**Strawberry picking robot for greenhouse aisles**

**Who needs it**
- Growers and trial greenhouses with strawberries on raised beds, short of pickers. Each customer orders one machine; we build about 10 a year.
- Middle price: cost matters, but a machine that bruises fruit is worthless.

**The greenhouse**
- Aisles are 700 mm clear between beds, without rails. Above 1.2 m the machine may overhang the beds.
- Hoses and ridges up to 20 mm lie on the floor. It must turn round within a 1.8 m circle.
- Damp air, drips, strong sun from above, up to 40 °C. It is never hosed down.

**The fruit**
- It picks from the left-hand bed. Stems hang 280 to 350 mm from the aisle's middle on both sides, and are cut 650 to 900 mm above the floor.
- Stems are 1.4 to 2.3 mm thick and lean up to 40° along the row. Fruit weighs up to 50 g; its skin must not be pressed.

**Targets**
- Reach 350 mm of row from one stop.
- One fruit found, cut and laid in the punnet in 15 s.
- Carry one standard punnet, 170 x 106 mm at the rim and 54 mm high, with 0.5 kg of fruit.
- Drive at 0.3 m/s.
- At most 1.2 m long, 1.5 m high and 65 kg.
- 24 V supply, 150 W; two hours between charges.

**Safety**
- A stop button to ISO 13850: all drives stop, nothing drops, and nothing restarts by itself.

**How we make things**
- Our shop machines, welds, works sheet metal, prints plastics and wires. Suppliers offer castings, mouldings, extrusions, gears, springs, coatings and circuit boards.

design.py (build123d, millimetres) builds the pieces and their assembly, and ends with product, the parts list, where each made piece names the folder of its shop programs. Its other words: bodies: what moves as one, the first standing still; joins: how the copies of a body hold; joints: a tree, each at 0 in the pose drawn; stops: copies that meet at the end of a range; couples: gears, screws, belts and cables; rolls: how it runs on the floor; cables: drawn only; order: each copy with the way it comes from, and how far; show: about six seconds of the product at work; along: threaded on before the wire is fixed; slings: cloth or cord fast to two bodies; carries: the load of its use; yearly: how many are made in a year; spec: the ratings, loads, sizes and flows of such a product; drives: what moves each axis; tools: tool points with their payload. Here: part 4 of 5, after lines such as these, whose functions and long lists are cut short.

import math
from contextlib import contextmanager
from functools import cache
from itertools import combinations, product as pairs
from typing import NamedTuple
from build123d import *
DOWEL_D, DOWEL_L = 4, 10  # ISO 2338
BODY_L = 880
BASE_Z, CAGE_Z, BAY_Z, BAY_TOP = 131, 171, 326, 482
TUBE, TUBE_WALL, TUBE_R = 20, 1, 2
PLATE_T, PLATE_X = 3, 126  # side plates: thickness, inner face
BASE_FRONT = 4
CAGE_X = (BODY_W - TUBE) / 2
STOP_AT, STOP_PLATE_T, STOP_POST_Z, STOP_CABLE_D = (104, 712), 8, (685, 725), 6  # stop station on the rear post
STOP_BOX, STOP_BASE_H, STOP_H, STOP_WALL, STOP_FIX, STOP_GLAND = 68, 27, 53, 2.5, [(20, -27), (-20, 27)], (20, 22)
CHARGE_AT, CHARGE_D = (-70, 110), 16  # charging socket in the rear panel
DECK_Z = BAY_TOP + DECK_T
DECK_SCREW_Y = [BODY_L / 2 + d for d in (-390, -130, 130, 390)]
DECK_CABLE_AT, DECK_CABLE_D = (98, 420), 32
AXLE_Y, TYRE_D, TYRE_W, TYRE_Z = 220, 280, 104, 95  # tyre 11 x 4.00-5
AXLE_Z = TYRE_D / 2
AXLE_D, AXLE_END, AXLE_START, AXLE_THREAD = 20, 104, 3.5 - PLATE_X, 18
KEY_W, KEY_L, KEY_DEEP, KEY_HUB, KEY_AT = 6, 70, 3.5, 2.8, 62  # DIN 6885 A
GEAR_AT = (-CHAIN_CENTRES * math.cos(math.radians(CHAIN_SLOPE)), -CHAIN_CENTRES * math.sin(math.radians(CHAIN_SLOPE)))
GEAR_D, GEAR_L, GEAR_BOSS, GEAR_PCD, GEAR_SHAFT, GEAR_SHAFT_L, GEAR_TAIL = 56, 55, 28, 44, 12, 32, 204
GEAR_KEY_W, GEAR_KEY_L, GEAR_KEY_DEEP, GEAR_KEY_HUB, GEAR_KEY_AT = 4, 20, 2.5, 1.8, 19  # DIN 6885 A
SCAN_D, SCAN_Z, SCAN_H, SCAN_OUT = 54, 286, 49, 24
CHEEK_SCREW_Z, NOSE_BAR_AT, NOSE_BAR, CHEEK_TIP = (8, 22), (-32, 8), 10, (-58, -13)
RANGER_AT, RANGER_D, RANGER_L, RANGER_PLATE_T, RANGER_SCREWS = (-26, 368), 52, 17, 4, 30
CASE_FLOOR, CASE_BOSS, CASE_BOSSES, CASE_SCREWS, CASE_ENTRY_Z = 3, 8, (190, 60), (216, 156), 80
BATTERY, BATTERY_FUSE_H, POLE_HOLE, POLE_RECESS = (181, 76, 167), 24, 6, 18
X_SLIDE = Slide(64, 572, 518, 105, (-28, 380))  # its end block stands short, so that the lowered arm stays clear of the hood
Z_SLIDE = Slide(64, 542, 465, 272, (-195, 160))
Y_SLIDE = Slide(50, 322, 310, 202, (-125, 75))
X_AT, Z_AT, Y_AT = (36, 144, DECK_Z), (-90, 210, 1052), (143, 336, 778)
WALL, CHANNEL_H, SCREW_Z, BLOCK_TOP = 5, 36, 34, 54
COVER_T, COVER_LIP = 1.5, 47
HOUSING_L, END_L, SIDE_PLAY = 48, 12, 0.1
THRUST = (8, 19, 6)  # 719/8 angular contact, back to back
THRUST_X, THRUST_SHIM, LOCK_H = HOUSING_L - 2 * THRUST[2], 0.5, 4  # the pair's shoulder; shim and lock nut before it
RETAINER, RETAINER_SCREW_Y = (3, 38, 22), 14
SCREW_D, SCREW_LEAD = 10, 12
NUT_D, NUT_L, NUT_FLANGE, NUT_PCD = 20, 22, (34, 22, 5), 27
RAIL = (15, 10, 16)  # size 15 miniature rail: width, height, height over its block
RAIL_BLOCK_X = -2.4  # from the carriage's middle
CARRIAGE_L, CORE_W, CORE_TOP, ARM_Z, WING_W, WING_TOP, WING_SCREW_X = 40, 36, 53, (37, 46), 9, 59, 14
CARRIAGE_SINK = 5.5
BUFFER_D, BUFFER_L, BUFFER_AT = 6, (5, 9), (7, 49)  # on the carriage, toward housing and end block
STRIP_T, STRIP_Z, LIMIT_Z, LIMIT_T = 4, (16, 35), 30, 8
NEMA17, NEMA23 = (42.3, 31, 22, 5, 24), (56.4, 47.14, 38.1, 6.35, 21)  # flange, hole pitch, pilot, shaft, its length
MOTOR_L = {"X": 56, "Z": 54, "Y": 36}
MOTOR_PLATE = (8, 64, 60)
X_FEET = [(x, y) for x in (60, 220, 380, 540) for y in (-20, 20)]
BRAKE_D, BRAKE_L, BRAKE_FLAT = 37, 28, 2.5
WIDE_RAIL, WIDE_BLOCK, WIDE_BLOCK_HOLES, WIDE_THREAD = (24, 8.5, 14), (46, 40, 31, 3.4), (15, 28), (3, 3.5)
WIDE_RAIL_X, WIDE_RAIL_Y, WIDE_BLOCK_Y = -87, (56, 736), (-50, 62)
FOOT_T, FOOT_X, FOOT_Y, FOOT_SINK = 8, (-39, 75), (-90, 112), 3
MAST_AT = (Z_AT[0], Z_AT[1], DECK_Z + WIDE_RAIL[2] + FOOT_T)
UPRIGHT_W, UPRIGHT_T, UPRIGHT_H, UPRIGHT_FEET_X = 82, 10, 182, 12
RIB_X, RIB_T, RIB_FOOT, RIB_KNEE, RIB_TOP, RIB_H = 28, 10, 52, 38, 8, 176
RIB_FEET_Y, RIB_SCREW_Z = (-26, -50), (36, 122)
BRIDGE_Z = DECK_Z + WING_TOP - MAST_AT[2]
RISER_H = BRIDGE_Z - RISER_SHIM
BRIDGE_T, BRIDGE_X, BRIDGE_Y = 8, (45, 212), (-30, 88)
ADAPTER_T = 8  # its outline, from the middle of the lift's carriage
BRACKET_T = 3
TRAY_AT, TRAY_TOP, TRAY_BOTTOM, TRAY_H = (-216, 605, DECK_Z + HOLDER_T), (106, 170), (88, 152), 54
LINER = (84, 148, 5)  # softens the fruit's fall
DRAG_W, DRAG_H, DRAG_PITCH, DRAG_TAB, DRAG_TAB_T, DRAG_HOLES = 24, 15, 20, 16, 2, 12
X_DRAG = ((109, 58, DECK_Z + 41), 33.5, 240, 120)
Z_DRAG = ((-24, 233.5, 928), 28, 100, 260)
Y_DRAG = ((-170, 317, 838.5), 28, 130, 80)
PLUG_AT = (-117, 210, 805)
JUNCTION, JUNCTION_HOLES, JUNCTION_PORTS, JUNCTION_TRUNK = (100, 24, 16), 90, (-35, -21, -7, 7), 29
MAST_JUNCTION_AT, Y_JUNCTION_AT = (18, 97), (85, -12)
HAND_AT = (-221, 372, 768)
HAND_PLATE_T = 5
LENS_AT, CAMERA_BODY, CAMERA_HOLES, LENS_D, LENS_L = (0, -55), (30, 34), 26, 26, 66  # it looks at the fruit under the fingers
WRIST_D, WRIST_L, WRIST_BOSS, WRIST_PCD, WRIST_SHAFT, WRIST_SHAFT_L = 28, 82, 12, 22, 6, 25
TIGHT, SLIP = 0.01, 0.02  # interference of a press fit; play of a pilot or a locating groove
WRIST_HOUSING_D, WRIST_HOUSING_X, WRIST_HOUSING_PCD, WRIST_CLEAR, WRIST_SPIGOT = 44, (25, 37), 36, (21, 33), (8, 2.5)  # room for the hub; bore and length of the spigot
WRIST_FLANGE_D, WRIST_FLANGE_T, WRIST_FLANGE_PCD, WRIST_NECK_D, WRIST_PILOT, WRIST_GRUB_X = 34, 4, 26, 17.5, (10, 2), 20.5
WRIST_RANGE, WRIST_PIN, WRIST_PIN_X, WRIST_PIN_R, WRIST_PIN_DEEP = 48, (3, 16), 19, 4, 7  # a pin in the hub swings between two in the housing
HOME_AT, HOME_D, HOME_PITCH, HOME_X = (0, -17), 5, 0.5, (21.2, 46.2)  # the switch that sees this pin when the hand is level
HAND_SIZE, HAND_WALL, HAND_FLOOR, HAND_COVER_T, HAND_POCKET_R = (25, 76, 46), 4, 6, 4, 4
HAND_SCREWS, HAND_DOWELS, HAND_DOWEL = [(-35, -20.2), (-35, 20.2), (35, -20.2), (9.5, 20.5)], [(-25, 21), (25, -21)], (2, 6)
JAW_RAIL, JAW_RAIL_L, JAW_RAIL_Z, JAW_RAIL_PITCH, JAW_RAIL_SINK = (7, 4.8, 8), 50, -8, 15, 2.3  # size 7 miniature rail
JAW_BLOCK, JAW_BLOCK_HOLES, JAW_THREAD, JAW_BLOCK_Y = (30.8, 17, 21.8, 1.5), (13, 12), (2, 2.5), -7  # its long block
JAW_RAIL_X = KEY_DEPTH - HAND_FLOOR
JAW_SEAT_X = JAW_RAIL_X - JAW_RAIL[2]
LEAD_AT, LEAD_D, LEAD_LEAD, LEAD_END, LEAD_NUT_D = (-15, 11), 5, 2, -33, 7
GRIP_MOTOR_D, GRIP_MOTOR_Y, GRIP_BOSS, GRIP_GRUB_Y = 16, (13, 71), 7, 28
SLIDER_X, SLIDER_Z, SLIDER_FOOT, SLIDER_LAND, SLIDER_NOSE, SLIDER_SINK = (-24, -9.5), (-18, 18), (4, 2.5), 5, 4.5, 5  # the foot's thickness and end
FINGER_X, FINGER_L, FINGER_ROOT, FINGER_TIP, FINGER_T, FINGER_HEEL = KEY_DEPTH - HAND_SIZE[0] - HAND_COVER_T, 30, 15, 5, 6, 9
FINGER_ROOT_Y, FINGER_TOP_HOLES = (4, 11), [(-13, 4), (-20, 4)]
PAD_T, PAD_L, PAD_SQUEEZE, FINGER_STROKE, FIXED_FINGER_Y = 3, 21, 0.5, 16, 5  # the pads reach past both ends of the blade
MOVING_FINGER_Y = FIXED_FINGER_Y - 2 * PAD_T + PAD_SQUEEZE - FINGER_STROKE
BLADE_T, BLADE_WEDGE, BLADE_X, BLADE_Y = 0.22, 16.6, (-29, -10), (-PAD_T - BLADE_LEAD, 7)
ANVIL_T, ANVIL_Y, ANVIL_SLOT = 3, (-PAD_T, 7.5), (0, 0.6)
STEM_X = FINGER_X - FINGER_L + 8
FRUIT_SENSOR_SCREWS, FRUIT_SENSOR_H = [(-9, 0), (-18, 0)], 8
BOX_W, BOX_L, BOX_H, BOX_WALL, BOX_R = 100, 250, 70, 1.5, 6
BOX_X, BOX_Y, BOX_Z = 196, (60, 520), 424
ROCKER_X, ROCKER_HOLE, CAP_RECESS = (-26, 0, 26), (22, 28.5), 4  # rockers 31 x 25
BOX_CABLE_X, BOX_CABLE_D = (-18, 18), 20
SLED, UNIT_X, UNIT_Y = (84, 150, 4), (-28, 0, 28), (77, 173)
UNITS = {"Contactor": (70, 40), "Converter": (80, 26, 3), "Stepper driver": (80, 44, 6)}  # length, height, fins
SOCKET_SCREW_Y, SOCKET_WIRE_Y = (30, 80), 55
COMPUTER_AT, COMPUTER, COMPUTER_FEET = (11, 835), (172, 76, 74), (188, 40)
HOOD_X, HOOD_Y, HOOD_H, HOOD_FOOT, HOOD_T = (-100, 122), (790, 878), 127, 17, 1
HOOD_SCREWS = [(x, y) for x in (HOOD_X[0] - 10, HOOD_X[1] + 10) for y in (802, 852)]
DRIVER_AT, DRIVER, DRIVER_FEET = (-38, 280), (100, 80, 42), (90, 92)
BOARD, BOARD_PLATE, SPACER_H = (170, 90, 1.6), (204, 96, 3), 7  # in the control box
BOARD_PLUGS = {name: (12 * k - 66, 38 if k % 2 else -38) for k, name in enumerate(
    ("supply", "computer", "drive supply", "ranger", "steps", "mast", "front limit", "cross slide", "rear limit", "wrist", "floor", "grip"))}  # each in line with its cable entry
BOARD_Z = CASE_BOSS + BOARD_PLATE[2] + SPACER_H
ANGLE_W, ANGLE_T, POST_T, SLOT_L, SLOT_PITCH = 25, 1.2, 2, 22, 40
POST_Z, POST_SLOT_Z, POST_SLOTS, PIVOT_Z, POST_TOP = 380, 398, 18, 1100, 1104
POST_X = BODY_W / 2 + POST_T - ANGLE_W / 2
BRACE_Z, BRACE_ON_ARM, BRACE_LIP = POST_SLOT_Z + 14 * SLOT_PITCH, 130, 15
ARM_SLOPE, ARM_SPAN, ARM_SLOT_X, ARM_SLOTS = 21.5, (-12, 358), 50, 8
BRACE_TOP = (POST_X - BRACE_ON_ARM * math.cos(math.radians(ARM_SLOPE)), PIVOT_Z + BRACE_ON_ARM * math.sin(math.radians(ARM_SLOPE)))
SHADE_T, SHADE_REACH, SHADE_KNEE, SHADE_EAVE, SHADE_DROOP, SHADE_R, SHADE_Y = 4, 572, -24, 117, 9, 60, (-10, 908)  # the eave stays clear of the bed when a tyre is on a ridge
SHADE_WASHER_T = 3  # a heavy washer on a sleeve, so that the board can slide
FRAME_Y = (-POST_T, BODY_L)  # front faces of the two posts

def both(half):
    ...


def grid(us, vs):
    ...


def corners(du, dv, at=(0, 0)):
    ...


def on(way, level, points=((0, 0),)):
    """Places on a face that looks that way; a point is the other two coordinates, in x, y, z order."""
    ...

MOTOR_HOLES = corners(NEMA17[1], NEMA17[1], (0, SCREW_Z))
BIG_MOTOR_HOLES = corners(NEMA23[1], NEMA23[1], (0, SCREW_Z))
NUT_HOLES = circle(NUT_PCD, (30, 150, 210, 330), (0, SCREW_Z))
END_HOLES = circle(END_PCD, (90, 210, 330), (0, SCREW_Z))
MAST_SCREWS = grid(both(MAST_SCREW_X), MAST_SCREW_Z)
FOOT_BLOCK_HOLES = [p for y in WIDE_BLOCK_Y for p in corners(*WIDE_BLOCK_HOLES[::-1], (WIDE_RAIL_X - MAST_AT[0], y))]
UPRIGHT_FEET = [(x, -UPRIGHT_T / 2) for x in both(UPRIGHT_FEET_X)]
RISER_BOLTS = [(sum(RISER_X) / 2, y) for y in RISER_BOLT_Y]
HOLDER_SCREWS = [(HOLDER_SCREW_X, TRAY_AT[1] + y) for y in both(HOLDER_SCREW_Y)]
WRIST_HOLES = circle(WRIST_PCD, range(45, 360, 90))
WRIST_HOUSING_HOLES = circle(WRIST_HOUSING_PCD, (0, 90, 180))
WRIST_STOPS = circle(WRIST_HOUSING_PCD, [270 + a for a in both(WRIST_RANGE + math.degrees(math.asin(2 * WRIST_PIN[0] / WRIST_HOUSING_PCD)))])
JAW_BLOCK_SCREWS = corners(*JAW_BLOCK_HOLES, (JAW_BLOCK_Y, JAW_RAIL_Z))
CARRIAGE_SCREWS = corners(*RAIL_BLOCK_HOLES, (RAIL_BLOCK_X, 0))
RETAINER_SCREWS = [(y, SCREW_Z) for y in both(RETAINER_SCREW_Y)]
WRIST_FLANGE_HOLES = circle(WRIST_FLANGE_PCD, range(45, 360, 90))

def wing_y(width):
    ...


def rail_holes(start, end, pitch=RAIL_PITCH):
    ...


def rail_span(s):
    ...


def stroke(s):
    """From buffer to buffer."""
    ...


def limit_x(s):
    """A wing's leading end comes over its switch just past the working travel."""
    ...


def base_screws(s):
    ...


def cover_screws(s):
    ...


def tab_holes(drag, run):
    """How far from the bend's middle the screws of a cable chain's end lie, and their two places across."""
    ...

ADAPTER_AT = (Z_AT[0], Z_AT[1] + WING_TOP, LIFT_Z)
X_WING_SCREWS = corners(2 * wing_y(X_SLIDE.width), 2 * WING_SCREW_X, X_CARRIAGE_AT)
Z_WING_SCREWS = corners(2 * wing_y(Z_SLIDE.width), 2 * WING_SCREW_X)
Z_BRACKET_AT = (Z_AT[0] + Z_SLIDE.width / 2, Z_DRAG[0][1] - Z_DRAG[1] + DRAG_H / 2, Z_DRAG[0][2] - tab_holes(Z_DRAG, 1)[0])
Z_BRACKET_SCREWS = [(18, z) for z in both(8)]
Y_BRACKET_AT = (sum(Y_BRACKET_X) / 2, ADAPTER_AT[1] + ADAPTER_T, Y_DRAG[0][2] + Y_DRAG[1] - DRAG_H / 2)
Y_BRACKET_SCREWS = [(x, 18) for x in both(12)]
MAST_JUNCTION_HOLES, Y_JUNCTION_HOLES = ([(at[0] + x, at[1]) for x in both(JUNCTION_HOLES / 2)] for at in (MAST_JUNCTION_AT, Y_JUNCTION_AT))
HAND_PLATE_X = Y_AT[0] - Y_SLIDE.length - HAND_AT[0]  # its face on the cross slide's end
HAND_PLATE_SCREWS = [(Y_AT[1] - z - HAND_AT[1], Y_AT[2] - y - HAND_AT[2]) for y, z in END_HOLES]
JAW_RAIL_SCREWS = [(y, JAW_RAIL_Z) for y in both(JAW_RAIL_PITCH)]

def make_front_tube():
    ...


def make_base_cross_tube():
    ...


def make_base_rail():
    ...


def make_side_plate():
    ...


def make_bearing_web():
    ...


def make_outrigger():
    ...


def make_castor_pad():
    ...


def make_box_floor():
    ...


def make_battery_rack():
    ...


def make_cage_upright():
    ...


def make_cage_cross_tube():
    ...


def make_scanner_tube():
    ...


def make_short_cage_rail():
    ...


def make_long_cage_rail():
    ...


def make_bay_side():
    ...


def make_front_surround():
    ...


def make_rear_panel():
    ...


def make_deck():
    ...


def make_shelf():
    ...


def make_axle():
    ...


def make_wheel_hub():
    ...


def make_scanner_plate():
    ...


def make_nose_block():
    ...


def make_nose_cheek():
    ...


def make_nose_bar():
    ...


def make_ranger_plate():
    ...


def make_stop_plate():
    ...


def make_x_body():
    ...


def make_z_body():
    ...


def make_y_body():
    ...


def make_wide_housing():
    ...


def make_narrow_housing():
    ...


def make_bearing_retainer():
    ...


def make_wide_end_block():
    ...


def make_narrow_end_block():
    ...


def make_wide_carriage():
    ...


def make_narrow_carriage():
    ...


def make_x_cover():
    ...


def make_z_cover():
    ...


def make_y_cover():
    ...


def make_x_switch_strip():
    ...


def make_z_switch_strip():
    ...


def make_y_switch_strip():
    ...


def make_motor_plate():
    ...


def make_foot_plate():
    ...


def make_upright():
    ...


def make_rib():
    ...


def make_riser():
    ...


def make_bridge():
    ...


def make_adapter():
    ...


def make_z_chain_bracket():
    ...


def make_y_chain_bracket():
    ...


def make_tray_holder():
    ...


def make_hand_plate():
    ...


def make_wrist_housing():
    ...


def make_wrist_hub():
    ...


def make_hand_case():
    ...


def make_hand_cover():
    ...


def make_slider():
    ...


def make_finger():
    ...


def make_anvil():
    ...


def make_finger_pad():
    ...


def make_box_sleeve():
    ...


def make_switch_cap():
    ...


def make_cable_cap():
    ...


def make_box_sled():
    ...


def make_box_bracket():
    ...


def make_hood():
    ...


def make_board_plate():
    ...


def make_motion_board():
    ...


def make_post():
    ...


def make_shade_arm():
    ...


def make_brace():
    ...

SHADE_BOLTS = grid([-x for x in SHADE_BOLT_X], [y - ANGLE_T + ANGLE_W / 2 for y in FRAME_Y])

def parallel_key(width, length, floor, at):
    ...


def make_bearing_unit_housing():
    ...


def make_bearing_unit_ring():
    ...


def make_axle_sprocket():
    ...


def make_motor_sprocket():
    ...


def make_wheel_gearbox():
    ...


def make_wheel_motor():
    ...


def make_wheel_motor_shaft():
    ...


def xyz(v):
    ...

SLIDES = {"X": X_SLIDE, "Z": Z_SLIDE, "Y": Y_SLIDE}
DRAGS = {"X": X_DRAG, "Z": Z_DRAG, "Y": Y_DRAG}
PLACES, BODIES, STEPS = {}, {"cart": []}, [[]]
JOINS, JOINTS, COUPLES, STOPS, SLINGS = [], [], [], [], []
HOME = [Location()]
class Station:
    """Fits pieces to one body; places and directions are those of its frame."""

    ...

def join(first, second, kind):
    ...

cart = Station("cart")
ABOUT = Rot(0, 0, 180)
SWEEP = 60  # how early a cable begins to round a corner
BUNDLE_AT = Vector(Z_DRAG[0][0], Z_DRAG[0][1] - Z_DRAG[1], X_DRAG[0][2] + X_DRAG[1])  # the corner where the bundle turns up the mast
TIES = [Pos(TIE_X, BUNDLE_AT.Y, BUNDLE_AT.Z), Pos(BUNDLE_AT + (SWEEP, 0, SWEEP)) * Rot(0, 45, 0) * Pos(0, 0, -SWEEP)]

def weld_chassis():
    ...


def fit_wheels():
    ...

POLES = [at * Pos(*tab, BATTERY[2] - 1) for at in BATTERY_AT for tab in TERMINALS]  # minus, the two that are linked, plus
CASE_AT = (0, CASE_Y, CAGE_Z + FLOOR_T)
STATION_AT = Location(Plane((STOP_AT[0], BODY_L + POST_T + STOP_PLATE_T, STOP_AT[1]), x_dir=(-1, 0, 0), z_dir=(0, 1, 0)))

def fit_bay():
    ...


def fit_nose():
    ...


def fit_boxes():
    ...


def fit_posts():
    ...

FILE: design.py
def fit_deck():
    deck = cart.moved(Pos(0, 0, DECK_Z))
    deck.put("Deck", HOME, [(0, 0, 10), (-300, 0, 0)])
    deck.fasten("Countersunk screw M5x12", on("+Z", 0, grid(both(CAGE_X), DECK_SCREW_Y)))
    deck.put("Deck grommet", [Pos(*DECK_CABLE_AT)], "+Z", 20)
    deck.put("Computer", [Pos(*COMPUTER_AT) * ABOUT], "+Z")
    deck.fasten("Cap screw M4x8", on("+Z", 2, corners(*COMPUTER_FEET, COMPUTER_AT)), 90)
    deck.put("Hood", HOME, [(0, 0, 80), (0, -120, 0)])
    deck.fasten("Button screw M4x6", on("+Z", HOOD_T, HOOD_SCREWS))


def build_slide(axis, name, fixed, moving):
    """One screw slide on the bench, but for its cover and switches."""
    s, size = SLIDES[axis], "Narrow" if axis == "Y" else "Wide"
    on_axis, inward = Pos(0, 0, SCREW_Z), Rot(0, 90, 0)
    shaft = fixed.joint(f"{name} screw", "hinge", f"{name} screw", "+X", (0, 0, SCREW_Z))
    carriage = moving.moved(Pos(s.pose, 0))
    fixed.put(f"{axis} body")
    fixed.put(f"{axis} rail", [Pos(0, 0, WALL)], "+Z")
    fixed.fasten("Cap screw M3x10", on("+Z", WALL + RAIL[1] - 4.5, [(x, 0) for x in rail_holes(*rail_span(s))]), 40)
    carriage.put(f"{axis} rail block", [Pos(RAIL_BLOCK_X, 0, WALL)], "-X", s.pose + 40)
    with fixed.group(f"{name} screw", "+Z", 70):
        screw, ball_nut = fixed.step(shaft.book(f"{axis} ball screw", [on_axis]) + carriage.book(f"{axis} ball nut"))
        wings = carriage.put(f"{size} carriage", HOME, "-X", s.pose + 20)
        carriage.fasten("Button screw M3x10", on("+X", CARRIAGE_L / 2 + NUT_FLANGE[2], NUT_HOLES))
        fixed.put("Bearing retainer", [Pos(HOUSING_L, 0)], "-X", 40)
        for x in (THRUST_X + THRUST[2], THRUST_X):
            join(fixed.bearing("thrust", Pos(x, 0, SCREW_Z) * inward, shaft, "-X", 40)[0], [screw], "press")  # k5 journals, drawn size on size
        shaft.put("Bearing shim", [Pos(THRUST_X - THRUST_SHIM, 0, SCREW_Z) * inward], "-X", 30)
        shaft.put("Lock nut M8x1", [Pos(THRUST_X - THRUST_SHIM - LOCK_H, 0, SCREW_Z) * inward], "-X", 30)
        with fixed.group(f"{name} motor", "-X", 60):
            flange = Pos(-MOTOR_PLATE[0] if axis == "X" else 0, 0, SCREW_Z) * Rot(180 if axis == "Y" else 0, 0, 0)
            motor = fixed.step(fixed.book(f"{axis} motor", [flange]) + shaft.book(f"{axis} motor shaft", [flange]))
            if axis == "X":
                fixed.put("Motor plate", HOME, "+X", 30)
                fixed.fasten("Cap screw M4x12", on("-X", -MOTOR_PLATE[0] - 5, BIG_MOTOR_HOLES), 70)
            clamp = shaft.put("X coupling" if axis == "X" else "Coupling", [on_axis], "+X", 30)
            housing = fixed.put(f"{size} housing", HOME, "+X", 40)
            fixed.fasten("Cap screw M3x40", on("+X", THRUST_X, MOTOR_HOLES), 60)
        fixed.fasten("Countersunk screw M3x8", on("+X", HOUSING_L + RETAINER[0], RETAINER_SCREWS))  # by turns to 0.2 N m, with thread locker: the retainer bears on the outer rings alone
        join(clamp, [screw, motor[1]], "clamp")
    fixed.fasten("Countersunk screw M4x12", on("-Z", 0, base_screws(s)[:2]))
    carriage.fasten("Cap screw M3x30", on("+Z", CORE_TOP - CARRIAGE_SINK, CARRIAGE_SCREWS), 45)
    join(fixed.bearing(696, Pos(s.end + 0.5, 0, SCREW_Z) * inward, shaft, "+X", 30)[0], [screw], "press")
    end = fixed.put(f"{size} end block", [Pos(s.end, 0)], "+X", 30)
    fixed.fasten("Countersunk screw M4x12", on("-Z", 0, base_screws(s)[2:]))
    for buffer, way, x, struck, t in zip(("Short buffer", "Buffer"), ("-X", "+X"), both(CARRIAGE_L / 2), (housing, end), stroke(s)):
        buffers = carriage.put(buffer, on(way, x, [(y, BUFFER_AT[1]) for y in both(BUFFER_AT[0])]), way, 10)
        join(buffers, wings, "glue")
        STOPS.append({"joint": name, "at": t if axis == "X" else -t, "between": buffers[:1] + struck})
    if axis == "Z":
        face = s.end + END_L
        fixed.step(fixed.book("Brake", [Pos(face, 0, SCREW_Z)]) + shaft.book("Brake disc", [Pos(face, 0, SCREW_Z)]), [(20, 0, 0), (0, 0, 60)])
        fixed.fasten("Cap screw M3x35", on("+X", face + BRAKE_L, END_HOLES))
    join(carriage.put("Dowel 4x10", on("+Z", WING_TOP - DOWEL_L / 2, [(0, y) for y in both(wing_y(s.width))]), "+Z", 20), wings, "press")
    COUPLES.append({"follows": f"{name} screw", "drive": name, "ratio": (-360 if axis == "X" else 360) / SCREW_LEAD, "between": [screw, ball_nut], "unit": True})


def fit_cover(axis, fixed):
    fixed.put(f"{axis} cover", HOME, "+Z", 30)
    fixed.fasten("Button screw M3x6", on("+Z", BLOCK_TOP + COVER_T, cover_screws(SLIDES[axis])))


def fit_switches(axis, fixed):
    s = SLIDES[axis]
    places = [(x, LIMIT_Z) for x in limit_x(s)]
    fixed.put(f"{axis} switch strip", [Pos(0, s.width / 2)], "+Y", 20)
    fixed.put("Limit switch", [Pos(x, s.width / 2 + STRIP_T, z) for x, z in places], "+Y", 12)
    fixed.fasten("Countersunk screw M3x16", on("+Y", s.width / 2 + STRIP_T + LIMIT_T, places))


def fit_cable_chain(axis, x_dir, z_dir, outer, inner, lengths, way, travel=40):
    """The two ends are screwed to two bodies."""
    middle, radius, *_ = drag = DRAGS[axis]
    frame = Location(Plane(middle, x_dir=x_dir, z_dir=z_dir))
    copy = Station(outer, frame).put(f"{axis} cable chain", HOME, way, travel)
    for run, (body, y, length) in enumerate(zip((outer, inner), both(radius), lengths)):
        x, zs = tab_holes(drag, run)
        Station(body, frame).fasten(f"Countersunk screw M3x{length}", on("+Y", y - DRAG_H / 2 + DRAG_TAB_T, [(x, z) for z in zs]))
    SLINGS.append([copy[0], outer, inner])


def build_hand(wrist):
    hand = wrist.joint("wrist", "hinge", "hand", "+X", range=list(both(WRIST_RANGE)))
    depth, half_z, top = HAND_SIZE[0], HAND_SIZE[2] / 2, FINGER_T / 2
    jaw = hand.joint("grip", "slide", "finger", "+Y", (STEM_X, MOVING_FINGER_Y, 0), range=[0, FINGER_STROKE])
    screw = hand.joint("grip screw", "hinge", "grip screw", "-Y", (LEAD_AT[0], 0, LEAD_AT[1]))
    moving, fixed = jaw.moved(Pos(FINGER_X, MOVING_FINGER_Y) * Rot(180, 0, 0)), hand.moved(Pos(FINGER_X, FIXED_FINGER_Y))
    on_lead, on_rail = [Pos(LEAD_AT[0], 0, LEAD_AT[1])], Location(Plane((JAW_RAIL_X, 0, JAW_RAIL_Z), x_dir=(0, 1, 0), z_dir=(-1, 0, 0)))
    with hand.group("hand", "-X", 60):
        case = hand.put("Hand case")
        hub = hand.put("Wrist hub", HOME, "+X", 20)
        hand.fasten("Cap screw M3x8", on("+X", WRIST_FLANGE_T, WRIST_FLANGE_HOLES), 40)
        swing = hand.put("Dowel 3x16", on("-Z", -WRIST_PIN_R, [(WRIST_PIN_X, 0)]), "-Z", 20)
        join(swing, hub, "press")
        guide = hand.step(hand.book("Jaw rail", [on_rail]) + jaw.book("Jaw rail block", [on_rail * Pos(JAW_BLOCK_Y, 0)]), "-X", 40)
        under_block, free = on("-X", JAW_RAIL_X - JAW_RAIL[1] + JAW_RAIL_SINK, JAW_RAIL_SCREWS)
        hand.fasten("Cap screw M2x6", [free], 30)  # with the rail pushed against its groove's lower flank
        hand.put("Cap screw M2x6", [under_block], "-X", 30, aside={guide[1]: [0, FINGER_STROKE, 0]})
        with hand.group("moving finger", "-X", 40):
            slider = jaw.put("Slider")
            lead_nut = jaw.put("Lead nut", on_lead, "-Y", 20)
            join(lead_nut, slider, "press")
            finger = moving.put("Finger", HOME, "-X", 20)
            jaw.fasten("Cap screw M3x16", on("+X", JAW_SEAT_X - SLIDER_SINK, [(MOVING_FINGER_Y - y, 0) for y in FINGER_ROOT_Y]), 25)
        jaw.fasten("Cap screw M2x6", on("-X", JAW_SEAT_X - SLIDER_FOOT[0], JAW_BLOCK_SCREWS), 50)
        drive = hand.step(hand.book("Grip motor", on_lead) + screw.book("Lead screw", on_lead), "+Y", 80)
        hand.fasten("Set screw M3x6", on("+X", LEAD_AT[0] + GRIP_MOTOR_D / 2 - SLIP + 6, [(GRIP_GRUB_Y, LEAD_AT[1])]), 20)
        join(hand.put("Dowel 2x6", on("-X", HAND_DOWEL[1] / 2 - depth, HAND_DOWELS), "-X", 10), case, "press")
        with hand.group("hand cover", "-X", 40):
            hand.put("Hand cover")
            fixed_finger = fixed.put("Finger", HOME, "-X", 20)
            hand.fasten("Countersunk screw M3x8", on("+X", -depth, [(FIXED_FINGER_Y + y, 0) for y in FINGER_ROOT_Y]))
        hand.fasten("Cap screw M2x8", on("-X", -depth - HAND_COVER_T, HAND_SCREWS))
        for side, copy in ((moving, finger), (fixed, fixed_finger)):
            join(side.put("Finger pad", HOME, "-Y", 10), copy, "glue")
        fixed.put("Anvil", [Pos(0, 0, top)], "+Z", 25)
        fixed.fasten("Cap screw M2x6", on("+Z", top + ANVIL_T, FINGER_TOP_HOLES))
        moving.put("Blade", [Pos(0, 0, -top)], "-Z", 25)
        moving.fasten("Cap screw M2x6", on("-Z", -top - BLADE_T, FINGER_TOP_HOLES))
        hand.put("Fruit sensor", [Pos(0, 0, -half_z)], "-Z", 20)
        hand.fasten("Cap screw M2.5x12", on("-Z", -half_z - FRUIT_SENSOR_H, FRUIT_SENSOR_SCREWS))
        join(hand.put("Blade label", [Pos(-depth / 2, -20, half_z)], "+Z", 10), case, "glue")
    hand.fasten("Set screw M4x6", on("+Z", WRIST_SHAFT / 2 - 0.51 + 6, [(WRIST_GRUB_X, 0)]), 30)
    STOPS.extend({"joint": "wrist", "at": at, "between": swing + [f"Dowel 3x16-{k}"]} for k, at in enumerate(both(WRIST_RANGE), 1))
    STOPS.extend({"joint": "grip", "at": at, "between": slider + ["Hand cover-1"]} for at in (0, FINGER_STROKE))
    COUPLES.append({"follows": "grip screw", "drive": "grip", "ratio": 360 / LEAD_LEAD, "between": drive[1:] + lead_nut, "unit": True})


def fit_arm():
    x_fixed = cart.moved(Location(Plane(X_AT, x_dir=(0, 1, 0), z_dir=(0, 0, 1))))
    x_moving = x_fixed.joint("travel", "slide", "mast", "+X", (X_SLIDE.pose, 0, SCREW_Z), range=stroke(X_SLIDE))
    with x_fixed.group("travel slide", "+Z"):
        build_slide("X", "travel", x_fixed, x_moving)
        fit_switches("X", x_fixed)
    x_fixed.fasten("Cap screw M4x12", on("+Z", WALL, X_FEET), 60)
    fit_cover("X", x_fixed)
    guide = cart.moved(Location(Plane((WIDE_RAIL_X, 0, DECK_Z), x_dir=(0, 1, 0), z_dir=(0, 0, 1))))
    # The slide's rail is the master: the wide rail's screws stay snug until the mast is on, and are tightened one by one as it is run along.
    guide.put("Wide rail", HOME, "+Z", 20)
    guide.fasten("Cap screw M4x10", on("+Z", WIDE_RAIL[1] - 4.5, [(x, 0) for x in rail_holes(*WIDE_RAIL_Y)]))
    guide.moved(body="mast").put("Wide rail block", [Pos(MAST_AT[1] + y, 0) for y in WIDE_BLOCK_Y], "-X", 280)

    mast = Station("mast", Pos(*MAST_AT))
    with mast.group("mast foot", "+Z"):
        mast.put("Upright")
        mast.put("Rib", [Pos(x, 0) for x in both(RIB_X)], "-Y", 20)
        mast.fasten("Countersunk screw M4x20", on("+Y", 0, grid(both(RIB_X), RIB_SCREW_Z)))
        mast.put("Foot plate", HOME, "-Z", 20)
        mast.fasten("Countersunk screw M5x16", on("-Z", -FOOT_T, UPRIGHT_FEET + grid(both(RIB_X), RIB_FEET_Y)))
        mast.put("Junction block", [Pos(*MAST_JUNCTION_AT)], "+Z", 20)
        mast.fasten("Cap screw M3x20", on("+Z", JUNCTION[2], MAST_JUNCTION_HOLES))
    mast.fasten("Cap screw M3x8", on("+Z", -FOOT_SINK, FOOT_BLOCK_HOLES))
    mast.put("Riser", HOME, "+Z")
    mast.put("Riser shim", on("+Z", RISER_H, RISER_BOLTS), "+Z", 20)
    mast.put("Bridge", [Pos(0, 0, BRIDGE_Z)], "+Z", 20)
    mast.fasten("Cap screw M5x55", on("+Z", BRIDGE_Z + BRIDGE_T, RISER_BOLTS))
    mast.fasten("Cap screw M4x16", on("+Z", BRIDGE_Z + BRIDGE_T, X_WING_SCREWS))
    fit_cable_chain("X", (0, 1, 0), (1, 0, 0), "cart", "mast", (8, 8), [(12, 14, 0), (0, 0, 60)])

    z_fixed = Station("mast", Location(Plane(Z_AT, x_dir=(0, 0, -1), z_dir=(0, 1, 0))))
    z_moving = z_fixed.joint("lift", "slide", "lift", "-X", (Z_SLIDE.pose, 0, SCREW_Z), range=[-t for t in stroke(Z_SLIDE)[::-1]])
    with z_fixed.group("lift slide", "-X", 200):
        build_slide("Z", "lift", z_fixed, z_moving)
        fit_cover("Z", z_fixed)
        fit_switches("Z", z_fixed)
        bracket = Station("mast", Pos(*Z_BRACKET_AT))
        bracket.put("Z chain bracket", HOME, "+X", 20)
        bracket.fasten("Cap screw M3x8", on("+X", BRACKET_T, Z_BRACKET_SCREWS))
        join(Station("mast").put("Mast plug", [Pos(*PLUG_AT)], "-Y", 20), ["Z body-1"], "glue")
    mast.fasten("Cap screw M4x16", on("-Y", -UPRIGHT_T, MAST_SCREWS))
    lift = Station("lift", Pos(*ADAPTER_AT))
    lift.put("Adapter", HOME, "+Y", 20)
    lift.fasten("Countersunk screw M4x16", on("+Y", ADAPTER_T, Z_WING_SCREWS))
    fit_cable_chain("Z", (0, 0, -1), (-1, 0, 0), "lift", "mast", (8, 5), "-Z", 60)
    bracket = Station("lift", Pos(*Y_BRACKET_AT))
    bracket.put("Y chain bracket", HOME, "+Y", 20)
    bracket.fasten("Cap screw M3x8", on("+Y", BRACKET_T, Y_BRACKET_SCREWS))

    y_held = Station("lift", Location(Plane(Y_AT, x_dir=(-1, 0, 0), z_dir=(0, -1, 0))))
    y_moving = y_held.joint("reach", "slide", "cross slide", "+X", (Y_SLIDE.pose, 0, SCREW_Z), range=[-t for t in stroke(Y_SLIDE)[::-1]])
    with y_moving.group("cross slide", "-Z", 80):
        build_slide("Y", "reach", y_moving, y_held)
        fit_cover("Y", y_moving)
        y_moving.put("Junction block", [Pos(*Y_JUNCTION_AT) * Rot(180, 0, 0)], "-Z", 20)
        y_moving.fasten("Cap screw M3x20", on("-Z", -JUNCTION[2], Y_JUNCTION_HOLES))
    y_held.fasten("Cap screw M3x25", on("-Z", ARM_Z[0] + 3.5, corners(2 * WING_SCREW_X, 2 * wing_y(Y_SLIDE.width), (Y_SLIDE.pose, 0))), 70)
    fit_switches("Y", y_moving)
    fit_cable_chain("Y", (1, 0, 0), (0, -1, 0), "cross slide", "lift", (6, 5), "-Z", 60)

    wrist = Station("cross slide", Pos(*HAND_AT))
    hub, face = wrist.moved(body="hand"), HAND_PLATE_X - HAND_PLATE_T
    with wrist.group("wrist", "-X", 120):
        wrist.put("Hand plate")
        wrist.step(wrist.book("Wrist motor", [Pos(HAND_PLATE_X, 0)]) + hub.book("Wrist shaft", [Pos(HAND_PLATE_X, 0)]), "+X", 40)
        wrist.fasten("Countersunk screw M3x10", on("-X", face, WRIST_HOLES))
        wrist.put("Camera", [Pos(HAND_PLATE_X, *LENS_AT)], "+X", 70)
        wrist.fasten("Cap screw M3x10", on("-X", face, corners(CAMERA_HOLES, CAMERA_HOLES, LENS_AT)), 70)
        housing = wrist.put("Wrist housing", HOME, "-X", 30)
        wrist.fasten("Button screw M3x16", on("-X", WRIST_HOUSING_X[0], WRIST_HOUSING_HOLES))
        join(wrist.put("Dowel 3x16", on("-X", WRIST_HOUSING_X[0] + WRIST_PIN_DEEP, WRIST_STOPS), "-X", 20), housing, "press")
        wrist.put("Home switch", [Pos(0, *HOME_AT)], "-X", 40)
        wrist.put("Home switch nut", on("-X", WRIST_HOUSING_X[0], [HOME_AT]), "-X", 20)
        join(wrist.bearing(6802, on("+X", WRIST_HOUSING_X[0])[0], hub, "-X", 30)[1], housing, "press")
    wrist.fasten("Cap screw M3x12", on("-X", face, HAND_PLATE_SCREWS))
    build_hand(wrist)

    Station("mast").put("Cable tie", TIES, in_place="tied")


def fit_tray():
    holder = cart.put("Tray holder", [Pos(0, 0, DECK_Z)], "+Z", 30)
    cart.fasten("Button screw M4x8", on("+Z", TRAY_AT[2], HOLDER_SCREWS))
    basket = cart.moved(Pos(*TRAY_AT))
    tray = basket.put("Tray", HOME, "+Z", 60)
    join(tray, holder, "rests")
    liner = basket.put("Tray liner", [Pos(0, 0, 0.8)], "+Z", 60)
    join(liner, tray, "rests")
    join(basket.put("Strawberry", [Pos(x, y, 0.8 + LINER[2]) for x, y in grid(both(20), (-56, -18.7, 18.7, 56))], "+Z", 60), liner, "rests")


def fit_shade():
    slope = Rot(0, ARM_SLOPE, 0)
    lean = math.degrees(math.atan2(BRACE_TOP[1] - BRACE_Z, BRACE_TOP[0] - POST_X))
    for y in FRAME_Y:
        frame = cart.moved(Pos(0, y))
        frame.put("Shade arm", [Pos(POST_X, -ANGLE_T, PIVOT_Z) * slope], "-Y", 40)
        frame.bolt("Button screw M6x12", on("-Y", -ANGLE_T, [(POST_X, PIVOT_Z)]), ANGLE_T + POST_T)
        frame.put("Brace shim", on("-Y", 0, [(POST_X, BRACE_Z)]), "-Y", 20)
        frame.put("Brace", [Pos(POST_X, -2 * ANGLE_T, BRACE_Z) * Rot(0, -lean, 0)], "-Y", 20)
        frame.bolt("Button screw M6x12", on("-Y", -2 * ANGLE_T, [(POST_X, BRACE_Z)]), 2 * ANGLE_T + POST_T)
        frame.bolt("Button screw M6x12", on("-Y", -2 * ANGLE_T, [BRACE_TOP]), 2 * ANGLE_T)
    roof = cart.moved(Pos(POST_X, 0, PIVOT_Z) * slope * Pos(0, 0, ANGLE_W / 2))
    roof.put("Shade", HOME, "+Z")
    roof.put("Shade sleeve", on("+Z", 0, SHADE_BOLTS), "+Z", 20)
    roof.put("Shade washer", on("+Z", SHADE_T, SHADE_BOLTS), "+Z", 20)
    roof.bolt("Button screw M6x16", on("+Z", SHADE_T + SHADE_WASHER_T, SHADE_BOLTS), SHADE_T + SHADE_WASHER_T + ANGLE_T)


weld_chassis()
fit_wheels()
fit_bay()
fit_nose()
fit_boxes()
fit_posts()
fit_deck()
fit_arm()
fit_tray()
fit_shade()


# ---------------------------------------------------------------- cables

CABLES = []
RED, YELLOW, DARK, PALE = "red rubber", "#e8b21c rubber", "black rubber", "#8b8d8c rubber"


def cable(d, finish, **runs):
    """A cable by its corners, body after body."""
    bodies = [body.replace("_", " ") for body, points in runs.items() for _ in points]
    points = [Vector(p) for run in runs.values() for p in run]
    legs = [b - a for a, b in zip(points, points[1:])]
    room = [leg.length / (1.2 if leg in (legs[0], legs[-1]) else 2) for leg in legs]
    through = [[bodies[0], xyz(points[0]), xyz(legs[0].normalized())]]
    for body, corner, before, after, *reach in zip(bodies[1:], points[1:], legs, legs[1:], room, room[1:]):
        before, after = before.normalized(), after.normalized()
        t = min(SWEEP, *reach) if before.dot(after) < 0.999 else 0
        for point, way in ((corner - before * t, before), (corner + after * t, after)):
            if (point - Vector(through[-1][1])).length > 1:
                through.append([body, xyz(point), xyz(way)])
    CABLES.append({"d": d, "finish": finish, "through": through + [[bodies[-1], xyz(points[-1]), xyz(legs[-1].normalized())]]})


def beside(points, offset):
    """The line that runs beside another one, round all its corners."""
    points, offset, line = [Vector(p) for p in points], Vector(offset), []
    ways = [(b - a).normalized() for a, b in zip(points, points[1:])]
    for point, before, after in zip(points, ways[:1] + ways, ways + ways[-1:]):
        shift = offset - before * (offset.dot(before + after) / before.dot(before + after))
        line.append(point + shift)
        offset = shift - after * shift.dot(after)
    return line


def terminal(box, k, unit, end=1, across=0):
    """From the terminals of a box's k-th unit, straight out."""
    length, height = UNITS[unit][:2]
    start = Vector(BOX_X + UNIT_X[k] + across, BOX_Y[box] + sum(UNIT_Y) / 2 + end * (length / 2 - 5), BOX_Z + BOX_WALL + SLED[2] + height + 3.5)
    return [start, start + (0, end * 18, 0)]


def through_cap(box, grommet_no, lane, beyond):
    x, z = BOX_X + BOX_CABLE_X[grommet_no] + (-3.2, 3.2, 0)[lane], BOX_Z + BOX_H / 2 + (2, 2, -3.6)[lane]
    return [(x, BOX_Y[box] + BOX_L - 34, z), (x, BOX_Y[box] + BOX_L + beyond, z)]


def from_board(plug, rise=None):
    """From a plug, out through its entry in the control box; with a rise, on over the batteries and up through the shelf."""
    start, z = Vector(CASE_AT) + (*BOARD_PLUGS[plug], BOARD_Z + BOARD[2]), CASE_AT[2] + CASE_ENTRY_Z
    x, y = start.X, 425 + BOARD_PLUGS[plug][1] / 2
    return [start, (x, start.Y, z), (x, 244, z)] + ([(x, 290, 284), (x, y, 284), (x, y, rise)] if rise else [])


def from_computer(x, low):
    socket = Vector(COMPUTER_AT[0] + x, COMPUTER_AT[1] - COMPUTER[1] / 2 + 6, DECK_Z + 18)
    return [socket, socket + (0, -40, 0), socket + (0, -40, low - socket.Z)]


def rocker_tab(box, k, side):
    """The upper or the lower tab of a rocker's left pole."""
    tab = Vector(BOX_X + ROCKER_X[k] - 5.5, BOX_Y[box] + CAP_RECESS + 26, BOX_Z + BOX_H / 2 + 6 * side)
    return [tab, tab + (0, 14, 0)]


def trunk(lane):
    """A lane up through the deck and along the three cable chains; the two at the sides end on the mast."""
    (hx, hy), ((x, y, z), r, *_), ((zx, zy, zz), zr, *_), ((yx, yy, yz), yr, *_) = DECK_CABLE_AT, X_DRAG, Z_DRAG, Y_DRAG
    runs = {"cart": [(hx, hy + 90, 440), (hx, hy, 440), (hx, hy, 536), (hx, hy - 42, 536), (hx, hy - 42, z - r), (hx, hy - 76, z - r), (x, hy - 102, z - r), (x, y - r, z - r), (x, y - r, z + r)],
            "mast": [(x, y + 105, z + r), (x, zy - zr, z + r), BUNDLE_AT, (zx, zy - zr, 690)],
            "lift": [(zx, zy - zr, zz + zr), (zx, zy + zr, zz + zr), (zx, zy + zr, 782), (zx + 36, zy + zr, 782), (zx + 36, zy + zr, yz + yr), (zx + 36, yy, yz + yr), (yx - yr, yy, yz + yr), (yx - yr, yy, yz - yr)],
            "cross_slide": [(5, yy, yz - yr)]}
    line = beside([p for run in runs.values() for p in run], (3.2 * lane[0], 0, 3.2 * lane[1]))
    return {body: [line.pop(0) for _ in run] for body, run in runs.items()}

def wire_supply():
    minus, *linked, plus = (at.position for at in POLES)
    fuse, out = plus + (BATTERY_FUSE_H, 0, 0), Vector(30, 0, 0)
    cable(4, RED, cart=[linked[0], linked[0] + out, linked[1] + out, linked[1]])
    switch = rocker_tab(0, 0, 1)  # the main rocker's lead passes over the first contactor
    cable(5, RED, cart=switch + [switch[1] + (0, y, 20) for y in (36, 121)] + through_cap(0, 0, 0, 32) + [(112, 342, 440), (112, 342, 290), (112, 560, 290), fuse + (-8, -60, 0), fuse + (-8, -16, 0)])
    cable(5, DARK, cart=terminal(0, 1, "Contactor", 1, -3) + through_cap(0, 0, 1, 42) + [(104, 352, 425), (104, 352, 290), (104, minus.Y, 270), (104, minus.Y, minus.Z), minus])
    for side, finish, tail in ((-1, RED, [fuse + (-8, 80, 0), fuse + (-8, 16, 0)]), (1, DARK, [(100, 720, 270), (100, 345, 270), minus + (24, 0, 0), minus])):
        pin_at = Vector(CHARGE_AT[0] + 2.5 * side, BODY_L - 13, BAY_Z + CHARGE_AT[1])
        cable(4, finish, cart=[pin_at, (pin_at.X, 820, pin_at.Z), (80 + 4 * side, 780, 300), *tail])
    gland = (STATION_AT * Pos(0, -STOP_BOX / 2, STOP_BASE_H / 2)).position
    cable(STOP_CABLE_D, YELLOW, cart=terminal(0, 1, "Contactor") + through_cap(0, 0, 2, 52) + [(84, 362, 405), (84, 820, 372), (84, 912, 372), (POST_X, gland.Y, 490), (POST_X, gland.Y, 590), gland - (0, 0, 55), gland])
    main, controls = rocker_tab(0, 0, -1), rocker_tab(0, 2, -1)
    cable(3.5, RED, cart=main + terminal(0, 0, "Contactor", -1, -3)[::-1])
    cable(3.5, RED, cart=terminal(0, 0, "Contactor", -1, 3) + terminal(0, 1, "Contactor", -1, -3)[::-1])  # the two in series
    cable(3, DARK, cart=terminal(0, 0, "Contactor", 1, 2) + terminal(0, 1, "Contactor", 1, -4)[::-1])  # coil, holding and mirror contacts
    cable(3.5, RED, cart=[main[0], main[1] + (0, 12, 0), controls[1] + (0, 12, 0), controls[0]])
    for rocker, side, unit, k in ((2, 1, "Converter", 2), (1, -1, "Converter", 2), (1, 1, "Contactor", 1)):  # breaker to converter, on to the start rocker, and to the coil
        cable(2.5, RED, cart=rocker_tab(0, rocker, side) + terminal(0, k, unit, -1, -2)[::-1])
    cable(3, DARK, cart=terminal(0, 1, "Contactor", -1, 3) + terminal(0, 2, "Converter", -1, 2)[::-1])  # minus, and the mirror contacts' two cores, spliced there to the board's supply lead
    for box, unit, ks in ((0, "Contactor", [1]), (1, "Stepper driver", range(3))):
        for k in ks:
            inlet = Vector(BOX_X + 3 * (k - 1), BOX_Y[box] + SOCKET_WIRE_Y, BOX_Z + BOX_H)
            end = terminal(box, k, unit, -1)
            cable(3.5 if box else 5, DARK, cart=[inlet, inlet + (0, 0, end[0].Z - inlet.Z), end[1], end[0]])
            if box:  # the plus goes to each driver by its breaker
                tab = rocker_tab(box, k, -1)
                cable(3.5, RED, cart=[inlet + (0, -3, 0), inlet + (0, -3, tab[0].Z - inlet.Z), tab[1], tab[0]])
                cable(2.5, RED, cart=rocker_tab(box, k, 1) + terminal(box, k, unit, -1, -3)[::-1])
    for x, high in ((-4, 568), (4, 548)):  # the red leads between the two boxes
        front, rear = (Vector(BOX_X + x, y + SOCKET_WIRE_Y + 70, BOX_Z + BOX_H + 30) for y in BOX_Y)
        cable(5.5, RED, cart=[front, front + (0, 40, 0), (BOX_X + 3 * x - 4, 400, high), (BOX_X + 4 * x, rear.Y + 50, high + 4), rear + (0, 50, 0), rear])
    feed = Vector(DRIVER_AT[0] + DRIVER[0] / 2, DRIVER_AT[1] + 20, BAY_Z + 26)
    cable(5, RED, cart=terminal(0, 1, "Contactor", 1, 3) + through_cap(0, 1, 0, 62) + [(90, 372, 395), (60, feed.Y, feed.Z), feed])
    for box, k, unit, side, lane, beyond, way, plug, z in ((0, 2, "Converter", 13, 1, 72, [(80, 382, 425)], "supply", 425), (1, 1, "Stepper driver", 14, 0, 42, [(40, 812, 415), (40, 500, 415)], "drive supply", 415)):
        tap_off = terminal(box, k, unit, -1)[0]  # the unit's 24 V terminals
        cable(4, RED, cart=[tap_off, tap_off + (side, 0, 0), tap_off + (side, 80, 0)] + through_cap(box, 1, lane, beyond) + way + from_board(plug, z)[::-1])
    cable(4, DARK, cart=terminal(0, 2, "Converter", 1, 2) + through_cap(0, 1, 2, 82) + [(71, 392, 420)] + from_computer(60, 420)[::-1])


def wire_cart():
    z, (driver_x, driver_y) = BAY_Z + 26, DRIVER_AT
    (right_y, left_y), motor_z, tail = (AXLE_Y + side * GEAR_AT[0] for side in (1, -1)), AXLE_Z + GEAR_AT[1], GEAR_TAIL - PLATE_X
    cable(5, DARK, cart=[(-tail, right_y, motor_z), (-tail - 24, right_y, motor_z), (-tail - 24, 130, motor_z), (-70, 262, motor_z), (-70, 262, 230), (-109, 262, 280), (-109, 262, z), (driver_x - DRIVER[0] / 2, 262, z)])
    cable(5, DARK, cart=[(tail, left_y, motor_z), (tail + 24, left_y, motor_z), (tail + 24, 340, motor_z), (73, 268, motor_z), (73, 268, z), (driver_x + DRIVER[0] / 2, 268, z)])
    cable(4, PALE, cart=from_computer(-60, 400) + [(driver_x, 400, 400), (driver_x, 360, z), (driver_x, driver_y + DRIVER[1] / 2, z)])
    cable(4, PALE, cart=from_computer(-36, 390) + from_board("computer", 390)[::-1])
    cable(6, PALE, cart=terminal(1, 1, "Stepper driver", 1, 2) + through_cap(1, 1, 2, 55) + [(50, 825, 400), (50, 520, 400)] + from_board("steps", 400)[::-1])
    for k in (0, 2):  # step, direction and ready go on to the outer drivers
        cable(3, PALE, cart=terminal(1, 1, "Stepper driver", 1, 2 * (k - 1)) + terminal(1, k, "Stepper driver", 1, 2)[::-1])
    top = Vector(15, -12, SCAN_Z + SCAN_H)
    cable(3.5, PALE, cart=[top, top + (0, 0, 24), (36, 14, 372), (18, 26, 396), (-4, 40, 372), (15, 200, 385)] + from_computer(-12, 385)[::-1])
    eye = Vector(RANGER_AT[0], TUBE, RANGER_AT[1])
    cable(3.5, PALE, cart=[eye, eye + (0, 24, 0), (-74, 40, 352), (-95, 18, 372), (-72, 14, 394), (-60, 60, 385), (-60, 330, 385)] + from_board("ranger", 385)[::-1])
    low = Vector(0, BASE_FRONT + NOSE_BAR_AT[0] + 8, BASE_Z - 6)
    cable(3, DARK, cart=[low, low + (0, 110, 0), (54, 170, 110), (54, 244, 110)] + from_board("floor")[::-1])
    for plug, x, lane in zip(("front limit", "rear limit"), limit_x(X_SLIDE), (-2, 2)):  # along the deck to its rear window
        switch = Vector(X_AT[0] - X_SLIDE.width / 2 - STRIP_T - LIMIT_T / 2, X_AT[1] + x + 13, DECK_Z + LIMIT_Z)
        run = [switch + (0, 20, 0), (switch.X + lane, switch.Y + 55, DECK_Z + 2), (switch.X + lane, 735, DECK_Z + 2), (switch.X + lane, 762, DECK_Z + 2), (switch.X + lane, 762, 408)]
        cable(3, DARK, cart=[switch, *run] + from_board(plug, 408)[::-1])


def wire_arm():
    def from_driver(k, lane):
        return terminal(1, k, "Stepper driver", 1, -2) + through_cap(1, 0, lane, 22 + 8 * lane) + [(98, 792 + 8 * lane, 428)]
    (hx, hy), plug = DECK_CABLE_AT, Vector(X_AT[0] + NEMA23[0] / 2 + 5, X_AT[1] - MOTOR_PLATE[0] - MOTOR_L["X"] + 7.5, DECK_Z + SCREW_Z)
    cable(4.5, DARK, cart=from_driver(0, 0) + [(hx - 8, hy - 7, 432), (hx - 8, hy - 7, 520), (hx - 13, hy - 70, 493), (hx - 11, 150, 493), (hx - 9, plug.Y, plug.Z), plug])

    way, joint_plug = trunk((-2.2, 0)), Vector(PLUG_AT) + (0, -6, 0)
    cable(4.5, DARK, cart=from_driver(1, 1) + way["cart"], mast=way["mast"][:3] + [(-40, 192, 712), (joint_plug.X, joint_plug.Y, 738), joint_plug - (0, 0, 15)])
    plug = Vector(Z_AT[0] + NEMA17[0] / 2 + 5, Z_AT[1] + SCREW_Z, Z_AT[2] + MOTOR_L["Z"] - 7.5)
    cable(4.5, DARK, mast=[joint_plug + (0, 0, 15), (joint_plug.X, joint_plug.Y, 931), (-46, joint_plug.Y, 1002), (-44, plug.Y, plug.Z), plug])

    way, rise = trunk((2.2, 0)), Vector(0, 0, 24)
    *ports, inlet = (Vector(MAST_AT) + (MAST_JUNCTION_AT[0] + x, MAST_JUNCTION_AT[1], JUNCTION[2] + 5) for x in (*JUNCTION_PORTS, JUNCTION_TRUNK))
    cable(4.5, DARK, cart=from_board("mast", 440) + way["cart"], mast=way["mast"][:1] + [(116, inlet.Y, 562), (inlet.X, inlet.Y, 558), inlet])
    brake = Vector(Z_AT[0] + 16, Z_AT[1] + (CHANNEL_H + COVER_LIP) / 2, Z_AT[2] - Z_SLIDE.end - END_L - BRAKE_L + 6)
    cable(3, RED, mast=[ports[3], (ports[3].X, ports[3].Y, brake.Z), (-51, 285, brake.Z), (-51, brake.Y, brake.Z), brake])
    side_x, side_y = Z_AT[0] - Z_SLIDE.width / 2 - STRIP_T - LIMIT_T / 2, Z_AT[1] + LIMIT_Z
    for port, x, lane in zip(ports, limit_x(Z_SLIDE), (-11, 0)):
        switch = Vector(side_x, side_y, Z_AT[2] - x - 13)
        cable(3, DARK, mast=[port, port + rise, (side_x, 285, 552 + lane / 3), (side_x, side_y + lane, 552 + lane / 3), *[switch + (0, lane, -30)] * bool(lane), switch])

    way, plug = trunk((-1, 1)), Vector(Y_AT[0] + MOTOR_L["Y"] - 7.5, Y_AT[1] - SCREW_Z + 7, Y_AT[2] - NEMA17[0] / 2 - 3.5)
    end = way["cross_slide"][0]
    cable(4.5, DARK, cart=from_driver(2, 2) + way["cart"], mast=way["mast"], lift=way["lift"], cross_slide=[(120, end.Y, end.Z), (plug.X, 345, end.Z), (plug.X, 345, plug.Z), plug])
    for lane, start, d, finish, y, unit, dz in (((0, 0), from_computer(12, 440), 4, DARK, 366, CAMERA_BODY[0], LENS_AT[1]), ((1, -1), from_board("wrist", 446), 4, RED, 372, WRIST_L + 6, 0)):
        way, back = trunk(lane), Vector(HAND_AT) + (HAND_PLATE_X + unit, 0, dz)
        end = way["cross_slide"][0]
        cable(d, finish, cart=start + way["cart"], mast=way["mast"], lift=way["lift"], cross_slide=[end, (end.X, y, end.Z), (-45, back.Y, back.Z), back])
    way, tail = trunk((1, 1)), Vector(HAND_AT) + (LEAD_AT[0], GRIP_MOTOR_Y[1] + 5, LEAD_AT[1])
    end = way["cross_slide"][0]
    cable(4, DARK, cart=from_board("grip", 434) + way["cart"], mast=way["mast"], lift=way["lift"],
          cross_slide=[end, (end.X, 380, end.Z), (-150, 380, 800), (-165, 440, 790)], hand=[tail + (30, 32, 0), tail + (0, 32, 0), tail])
    way, out = trunk((-1, -1)), Vector(0, 26, 0)
    *ports, inlet = (Vector(Y_AT[0] - Y_JUNCTION_AT[0] - x, Y_AT[1] + JUNCTION[2] + 5, Y_AT[2] - Y_JUNCTION_AT[1]) for x in (*JUNCTION_PORTS, JUNCTION_TRUNK))
    end = way["cross_slide"][0]
    cable(4.5, YELLOW, cart=from_board("cross slide", 428) + way["cart"], mast=way["mast"], lift=way["lift"],
          cross_slide=[(inlet.X, end.Y, end.Z), (inlet.X, 350, 824), (inlet.X, 386, 824), (inlet.X, 386, inlet.Z), inlet])
    home, sensor = Vector(HAND_AT) + (HOME_X[1], *HOME_AT), Vector(HAND_AT) + (-4, 0, -(HAND_SIZE[2] + FRUIT_SENSOR_H) / 2)
    cable(2.5, DARK, cross_slide=[ports[3], ports[3] + out, (ports[3].X, 383, 745), (-110, home.Y, 745), home + (25, 0, 0), home])
    cable(2.5, DARK, cross_slide=[ports[2], ports[2] + out, (ports[2].X, 390, 752), (-150, 392, 752), (-166, 402, 750), (-200, 402, 745)], hand=[sensor + (16, 0, 0), sensor])
    for port, x in zip(ports, limit_x(Y_SLIDE)):
        switch = Vector(Y_AT[0] - x + 13, Y_AT[1] - LIMIT_Z, Y_AT[2] - Y_SLIDE.width / 2 - STRIP_T - LIMIT_T / 2)
        cable(3, DARK, cross_slide=[port, port + out, (port.X, port.Y + 26, switch.Z), switch + (32, 20, 0), switch + (22, 0, 0), switch])


wire_supply()
wire_cart()
wire_arm()


if __name__ == "__main__":
    assembly = Compound(children=[
        *[at * make_front_tube() for at in PLACES["Front tube"]],  # Front tube
        *[at * make_side_plate() for at in PLACES["Side plate"]],  # Side plate
        *[at * make_base_cross_tube() for at in PLACES["Base cross tube"]],  # Base cross tube
        *[at * make_bearing_web() for at in PLACES["Bearing web"]],  # Bearing web
        *[at * make_base_rail() for at in PLACES["Base rail"]],  # Base rail
        *[at * make_outrigger() for at in PLACES["Outrigger"]],  # Outrigger
        *[at * make_castor_pad() for at in PLACES["Castor pad"]],  # Castor pad
        *[at * make_box_floor() for at in PLACES["Box floor"]],  # Box floor
        *[at * make_battery_rack() for at in PLACES["Battery rack"]],  # Battery rack
        *[at * make_cage_cross_tube() for at in PLACES["Cage cross tube"]],  # Cage cross tube
        *[at * make_cage_upright() for at in PLACES["Cage upright"]],  # Cage upright
        *[at * make_scanner_tube() for at in PLACES["Scanner tube"]],  # Scanner tube
        *[at * make_short_cage_rail() for at in PLACES["Short cage rail"]],  # Short cage rail
        *[at * make_long_cage_rail() for at in PLACES["Long cage rail"]],  # Long cage rail
        *[at * make_axle() for at in PLACES["Axle"]],  # Axle
        *[at * make_wheel_hub() for at in PLACES["Wheel hub"]],  # Wheel hub
        *[at * make_shelf() for at in PLACES["Shelf"]],  # Shelf
        *[at * make_board_plate() for at in PLACES["Board plate"]],  # Board plate
        *[at * make_motion_board() for at in PLACES["Motion board"]],  # Motion board
        *[at * make_bay_side() for at in PLACES["Bay side"]],  # Bay side
        *[at * make_front_surround() for at in PLACES["Front surround"]],  # Front surround
        *[at * make_rear_panel() for at in PLACES["Rear panel"]],  # Rear panel
        *[at * make_ranger_plate() for at in PLACES["Ranger plate"]],  # Ranger plate
        *[at * make_scanner_plate() for at in PLACES["Scanner plate"]],  # Scanner plate
        *[at * make_nose_block() for at in PLACES["Nose block"]],  # Nose block
        *[at * make_nose_bar() for at in PLACES["Nose bar"]],  # Nose bar
        *[at * make_nose_cheek() for at in PLACES["Nose cheek"]],  # Nose cheek
        *[at * make_box_sleeve() for at in PLACES["Box sleeve"]],  # Box sleeve
        *[at * make_box_sled() for at in PLACES["Box sled"]],  # Box sled
        *[at * make_box_bracket() for at in PLACES["Box bracket"]],  # Box bracket
        *[at * make_switch_cap() for at in PLACES["Switch cap"]],  # Switch cap
        *[at * make_cable_cap() for at in PLACES["Cable cap"]],  # Cable cap
        *[at * make_post() for at in PLACES["Post"]],  # Post
        *[at * make_stop_plate() for at in PLACES["Stop plate"]],  # Stop plate
        *[at * make_deck() for at in PLACES["Deck"]],  # Deck
        *[at * make_hood() for at in PLACES["Hood"]],  # Hood
        *[at * make_x_body() for at in PLACES["X body"]],  # X body
        *[at * make_bearing_retainer() for at in PLACES["Bearing retainer"]],  # Bearing retainer
        *[at * make_wide_housing() for at in PLACES["Wide housing"]],  # Wide housing
        *[at * make_motor_plate() for at in PLACES["Motor plate"]],  # Motor plate
        *[at * make_wide_carriage() for at in PLACES["Wide carriage"]],  # Wide carriage
        *[at * make_wide_end_block() for at in PLACES["Wide end block"]],  # Wide end block
        *[at * make_x_switch_strip() for at in PLACES["X switch strip"]],  # X switch strip
        *[at * make_x_cover() for at in PLACES["X cover"]],  # X cover
        *[at * make_upright() for at in PLACES["Upright"]],  # Upright
        *[at * make_rib() for at in PLACES["Rib"]],  # Rib
        *[at * make_foot_plate() for at in PLACES["Foot plate"]],  # Foot plate
        *[at * make_riser() for at in PLACES["Riser"]],  # Riser
        *[at * make_bridge() for at in PLACES["Bridge"]],  # Bridge
        *[at * make_z_body() for at in PLACES["Z body"]],  # Z body
        *[at * make_z_cover() for at in PLACES["Z cover"]],  # Z cover
        *[at * make_z_switch_strip() for at in PLACES["Z switch strip"]],  # Z switch strip
        *[at * make_z_chain_bracket() for at in PLACES["Z chain bracket"]],  # Z chain bracket
        *[at * make_adapter() for at in PLACES["Adapter"]],  # Adapter
        *[at * make_y_chain_bracket() for at in PLACES["Y chain bracket"]],  # Y chain bracket
        *[at * make_y_body() for at in PLACES["Y body"]],  # Y body
        *[at * make_narrow_housing() for at in PLACES["Narrow housing"]],  # Narrow housing
        *[at * make_narrow_carriage() for at in PLACES["Narrow carriage"]],  # Narrow carriage
        *[at * make_narrow_end_block() for at in PLACES["Narrow end block"]],  # Narrow end block
        *[at * make_y_cover() for at in PLACES["Y cover"]],  # Y cover
        *[at * make_y_switch_strip() for at in PLACES["Y switch strip"]],  # Y switch strip
        *[at * make_hand_plate() for at in PLACES["Hand plate"]],  # Hand plate
        *[at * make_wrist_housing() for at in PLACES["Wrist housing"]],  # Wrist housing
        *[at * make_hand_case() for at in PLACES["Hand case"]],  # Hand case
        *[at * make_wrist_hub() for at in PLACES["Wrist hub"]],  # Wrist hub
        *[at * make_slider() for at in PLACES["Slider"]],  # Slider
        *[at * make_finger() for at in PLACES["Finger"]],  # Finger
        *[at * make_finger_pad() for at in PLACES["Finger pad"]],  # Finger pad
        *[at * make_hand_cover() for at in PLACES["Hand cover"]],  # Hand cover
        *[at * make_anvil() for at in PLACES["Anvil"]],  # Anvil
        *[at * make_tray_holder() for at in PLACES["Tray holder"]],  # Tray holder
        *[at * make_shade_arm() for at in PLACES["Shade arm"]],  # Shade arm
        *[at * make_brace() for at in PLACES["Brace"]],  # Brace
        *[at * make_bearing_unit_housing() for at in PLACES["Bearing unit housing"]],  # Bearing unit housing
        *[at * make_bearing_unit_ring() for at in PLACES["Bearing unit ring"]],  # Bearing unit ring
        *[at * parallel_key(KEY_W, KEY_L, AXLE_D / 2 - KEY_DEEP, KEY_AT) for at in PLACES["Axle key"]],  # Axle key
        *[at * make_wheel_gearbox() for at in PLACES["Wheel gearbox"]],  # Wheel gearbox
        *[at * make_wheel_motor() for at in PLACES["Wheel motor"]],  # Wheel motor
        *[at * make_wheel_motor_shaft() for at in PLACES["Wheel motor shaft"]],  # Wheel motor shaft
        *[at * parallel_key(GEAR_KEY_W, GEAR_KEY_L, GEAR_SHAFT / 2 - GEAR_KEY_DEEP, GEAR_KEY_AT) for at in PLACES["Motor key"]],  # Motor key
        *[at * make_motor_sprocket() for at in PLACES["Motor sprocket"]],  # Motor sprocket
        *[at * make_axle_sprocket() for at in PLACES["Axle sprocket"]],  # Axle sprocket
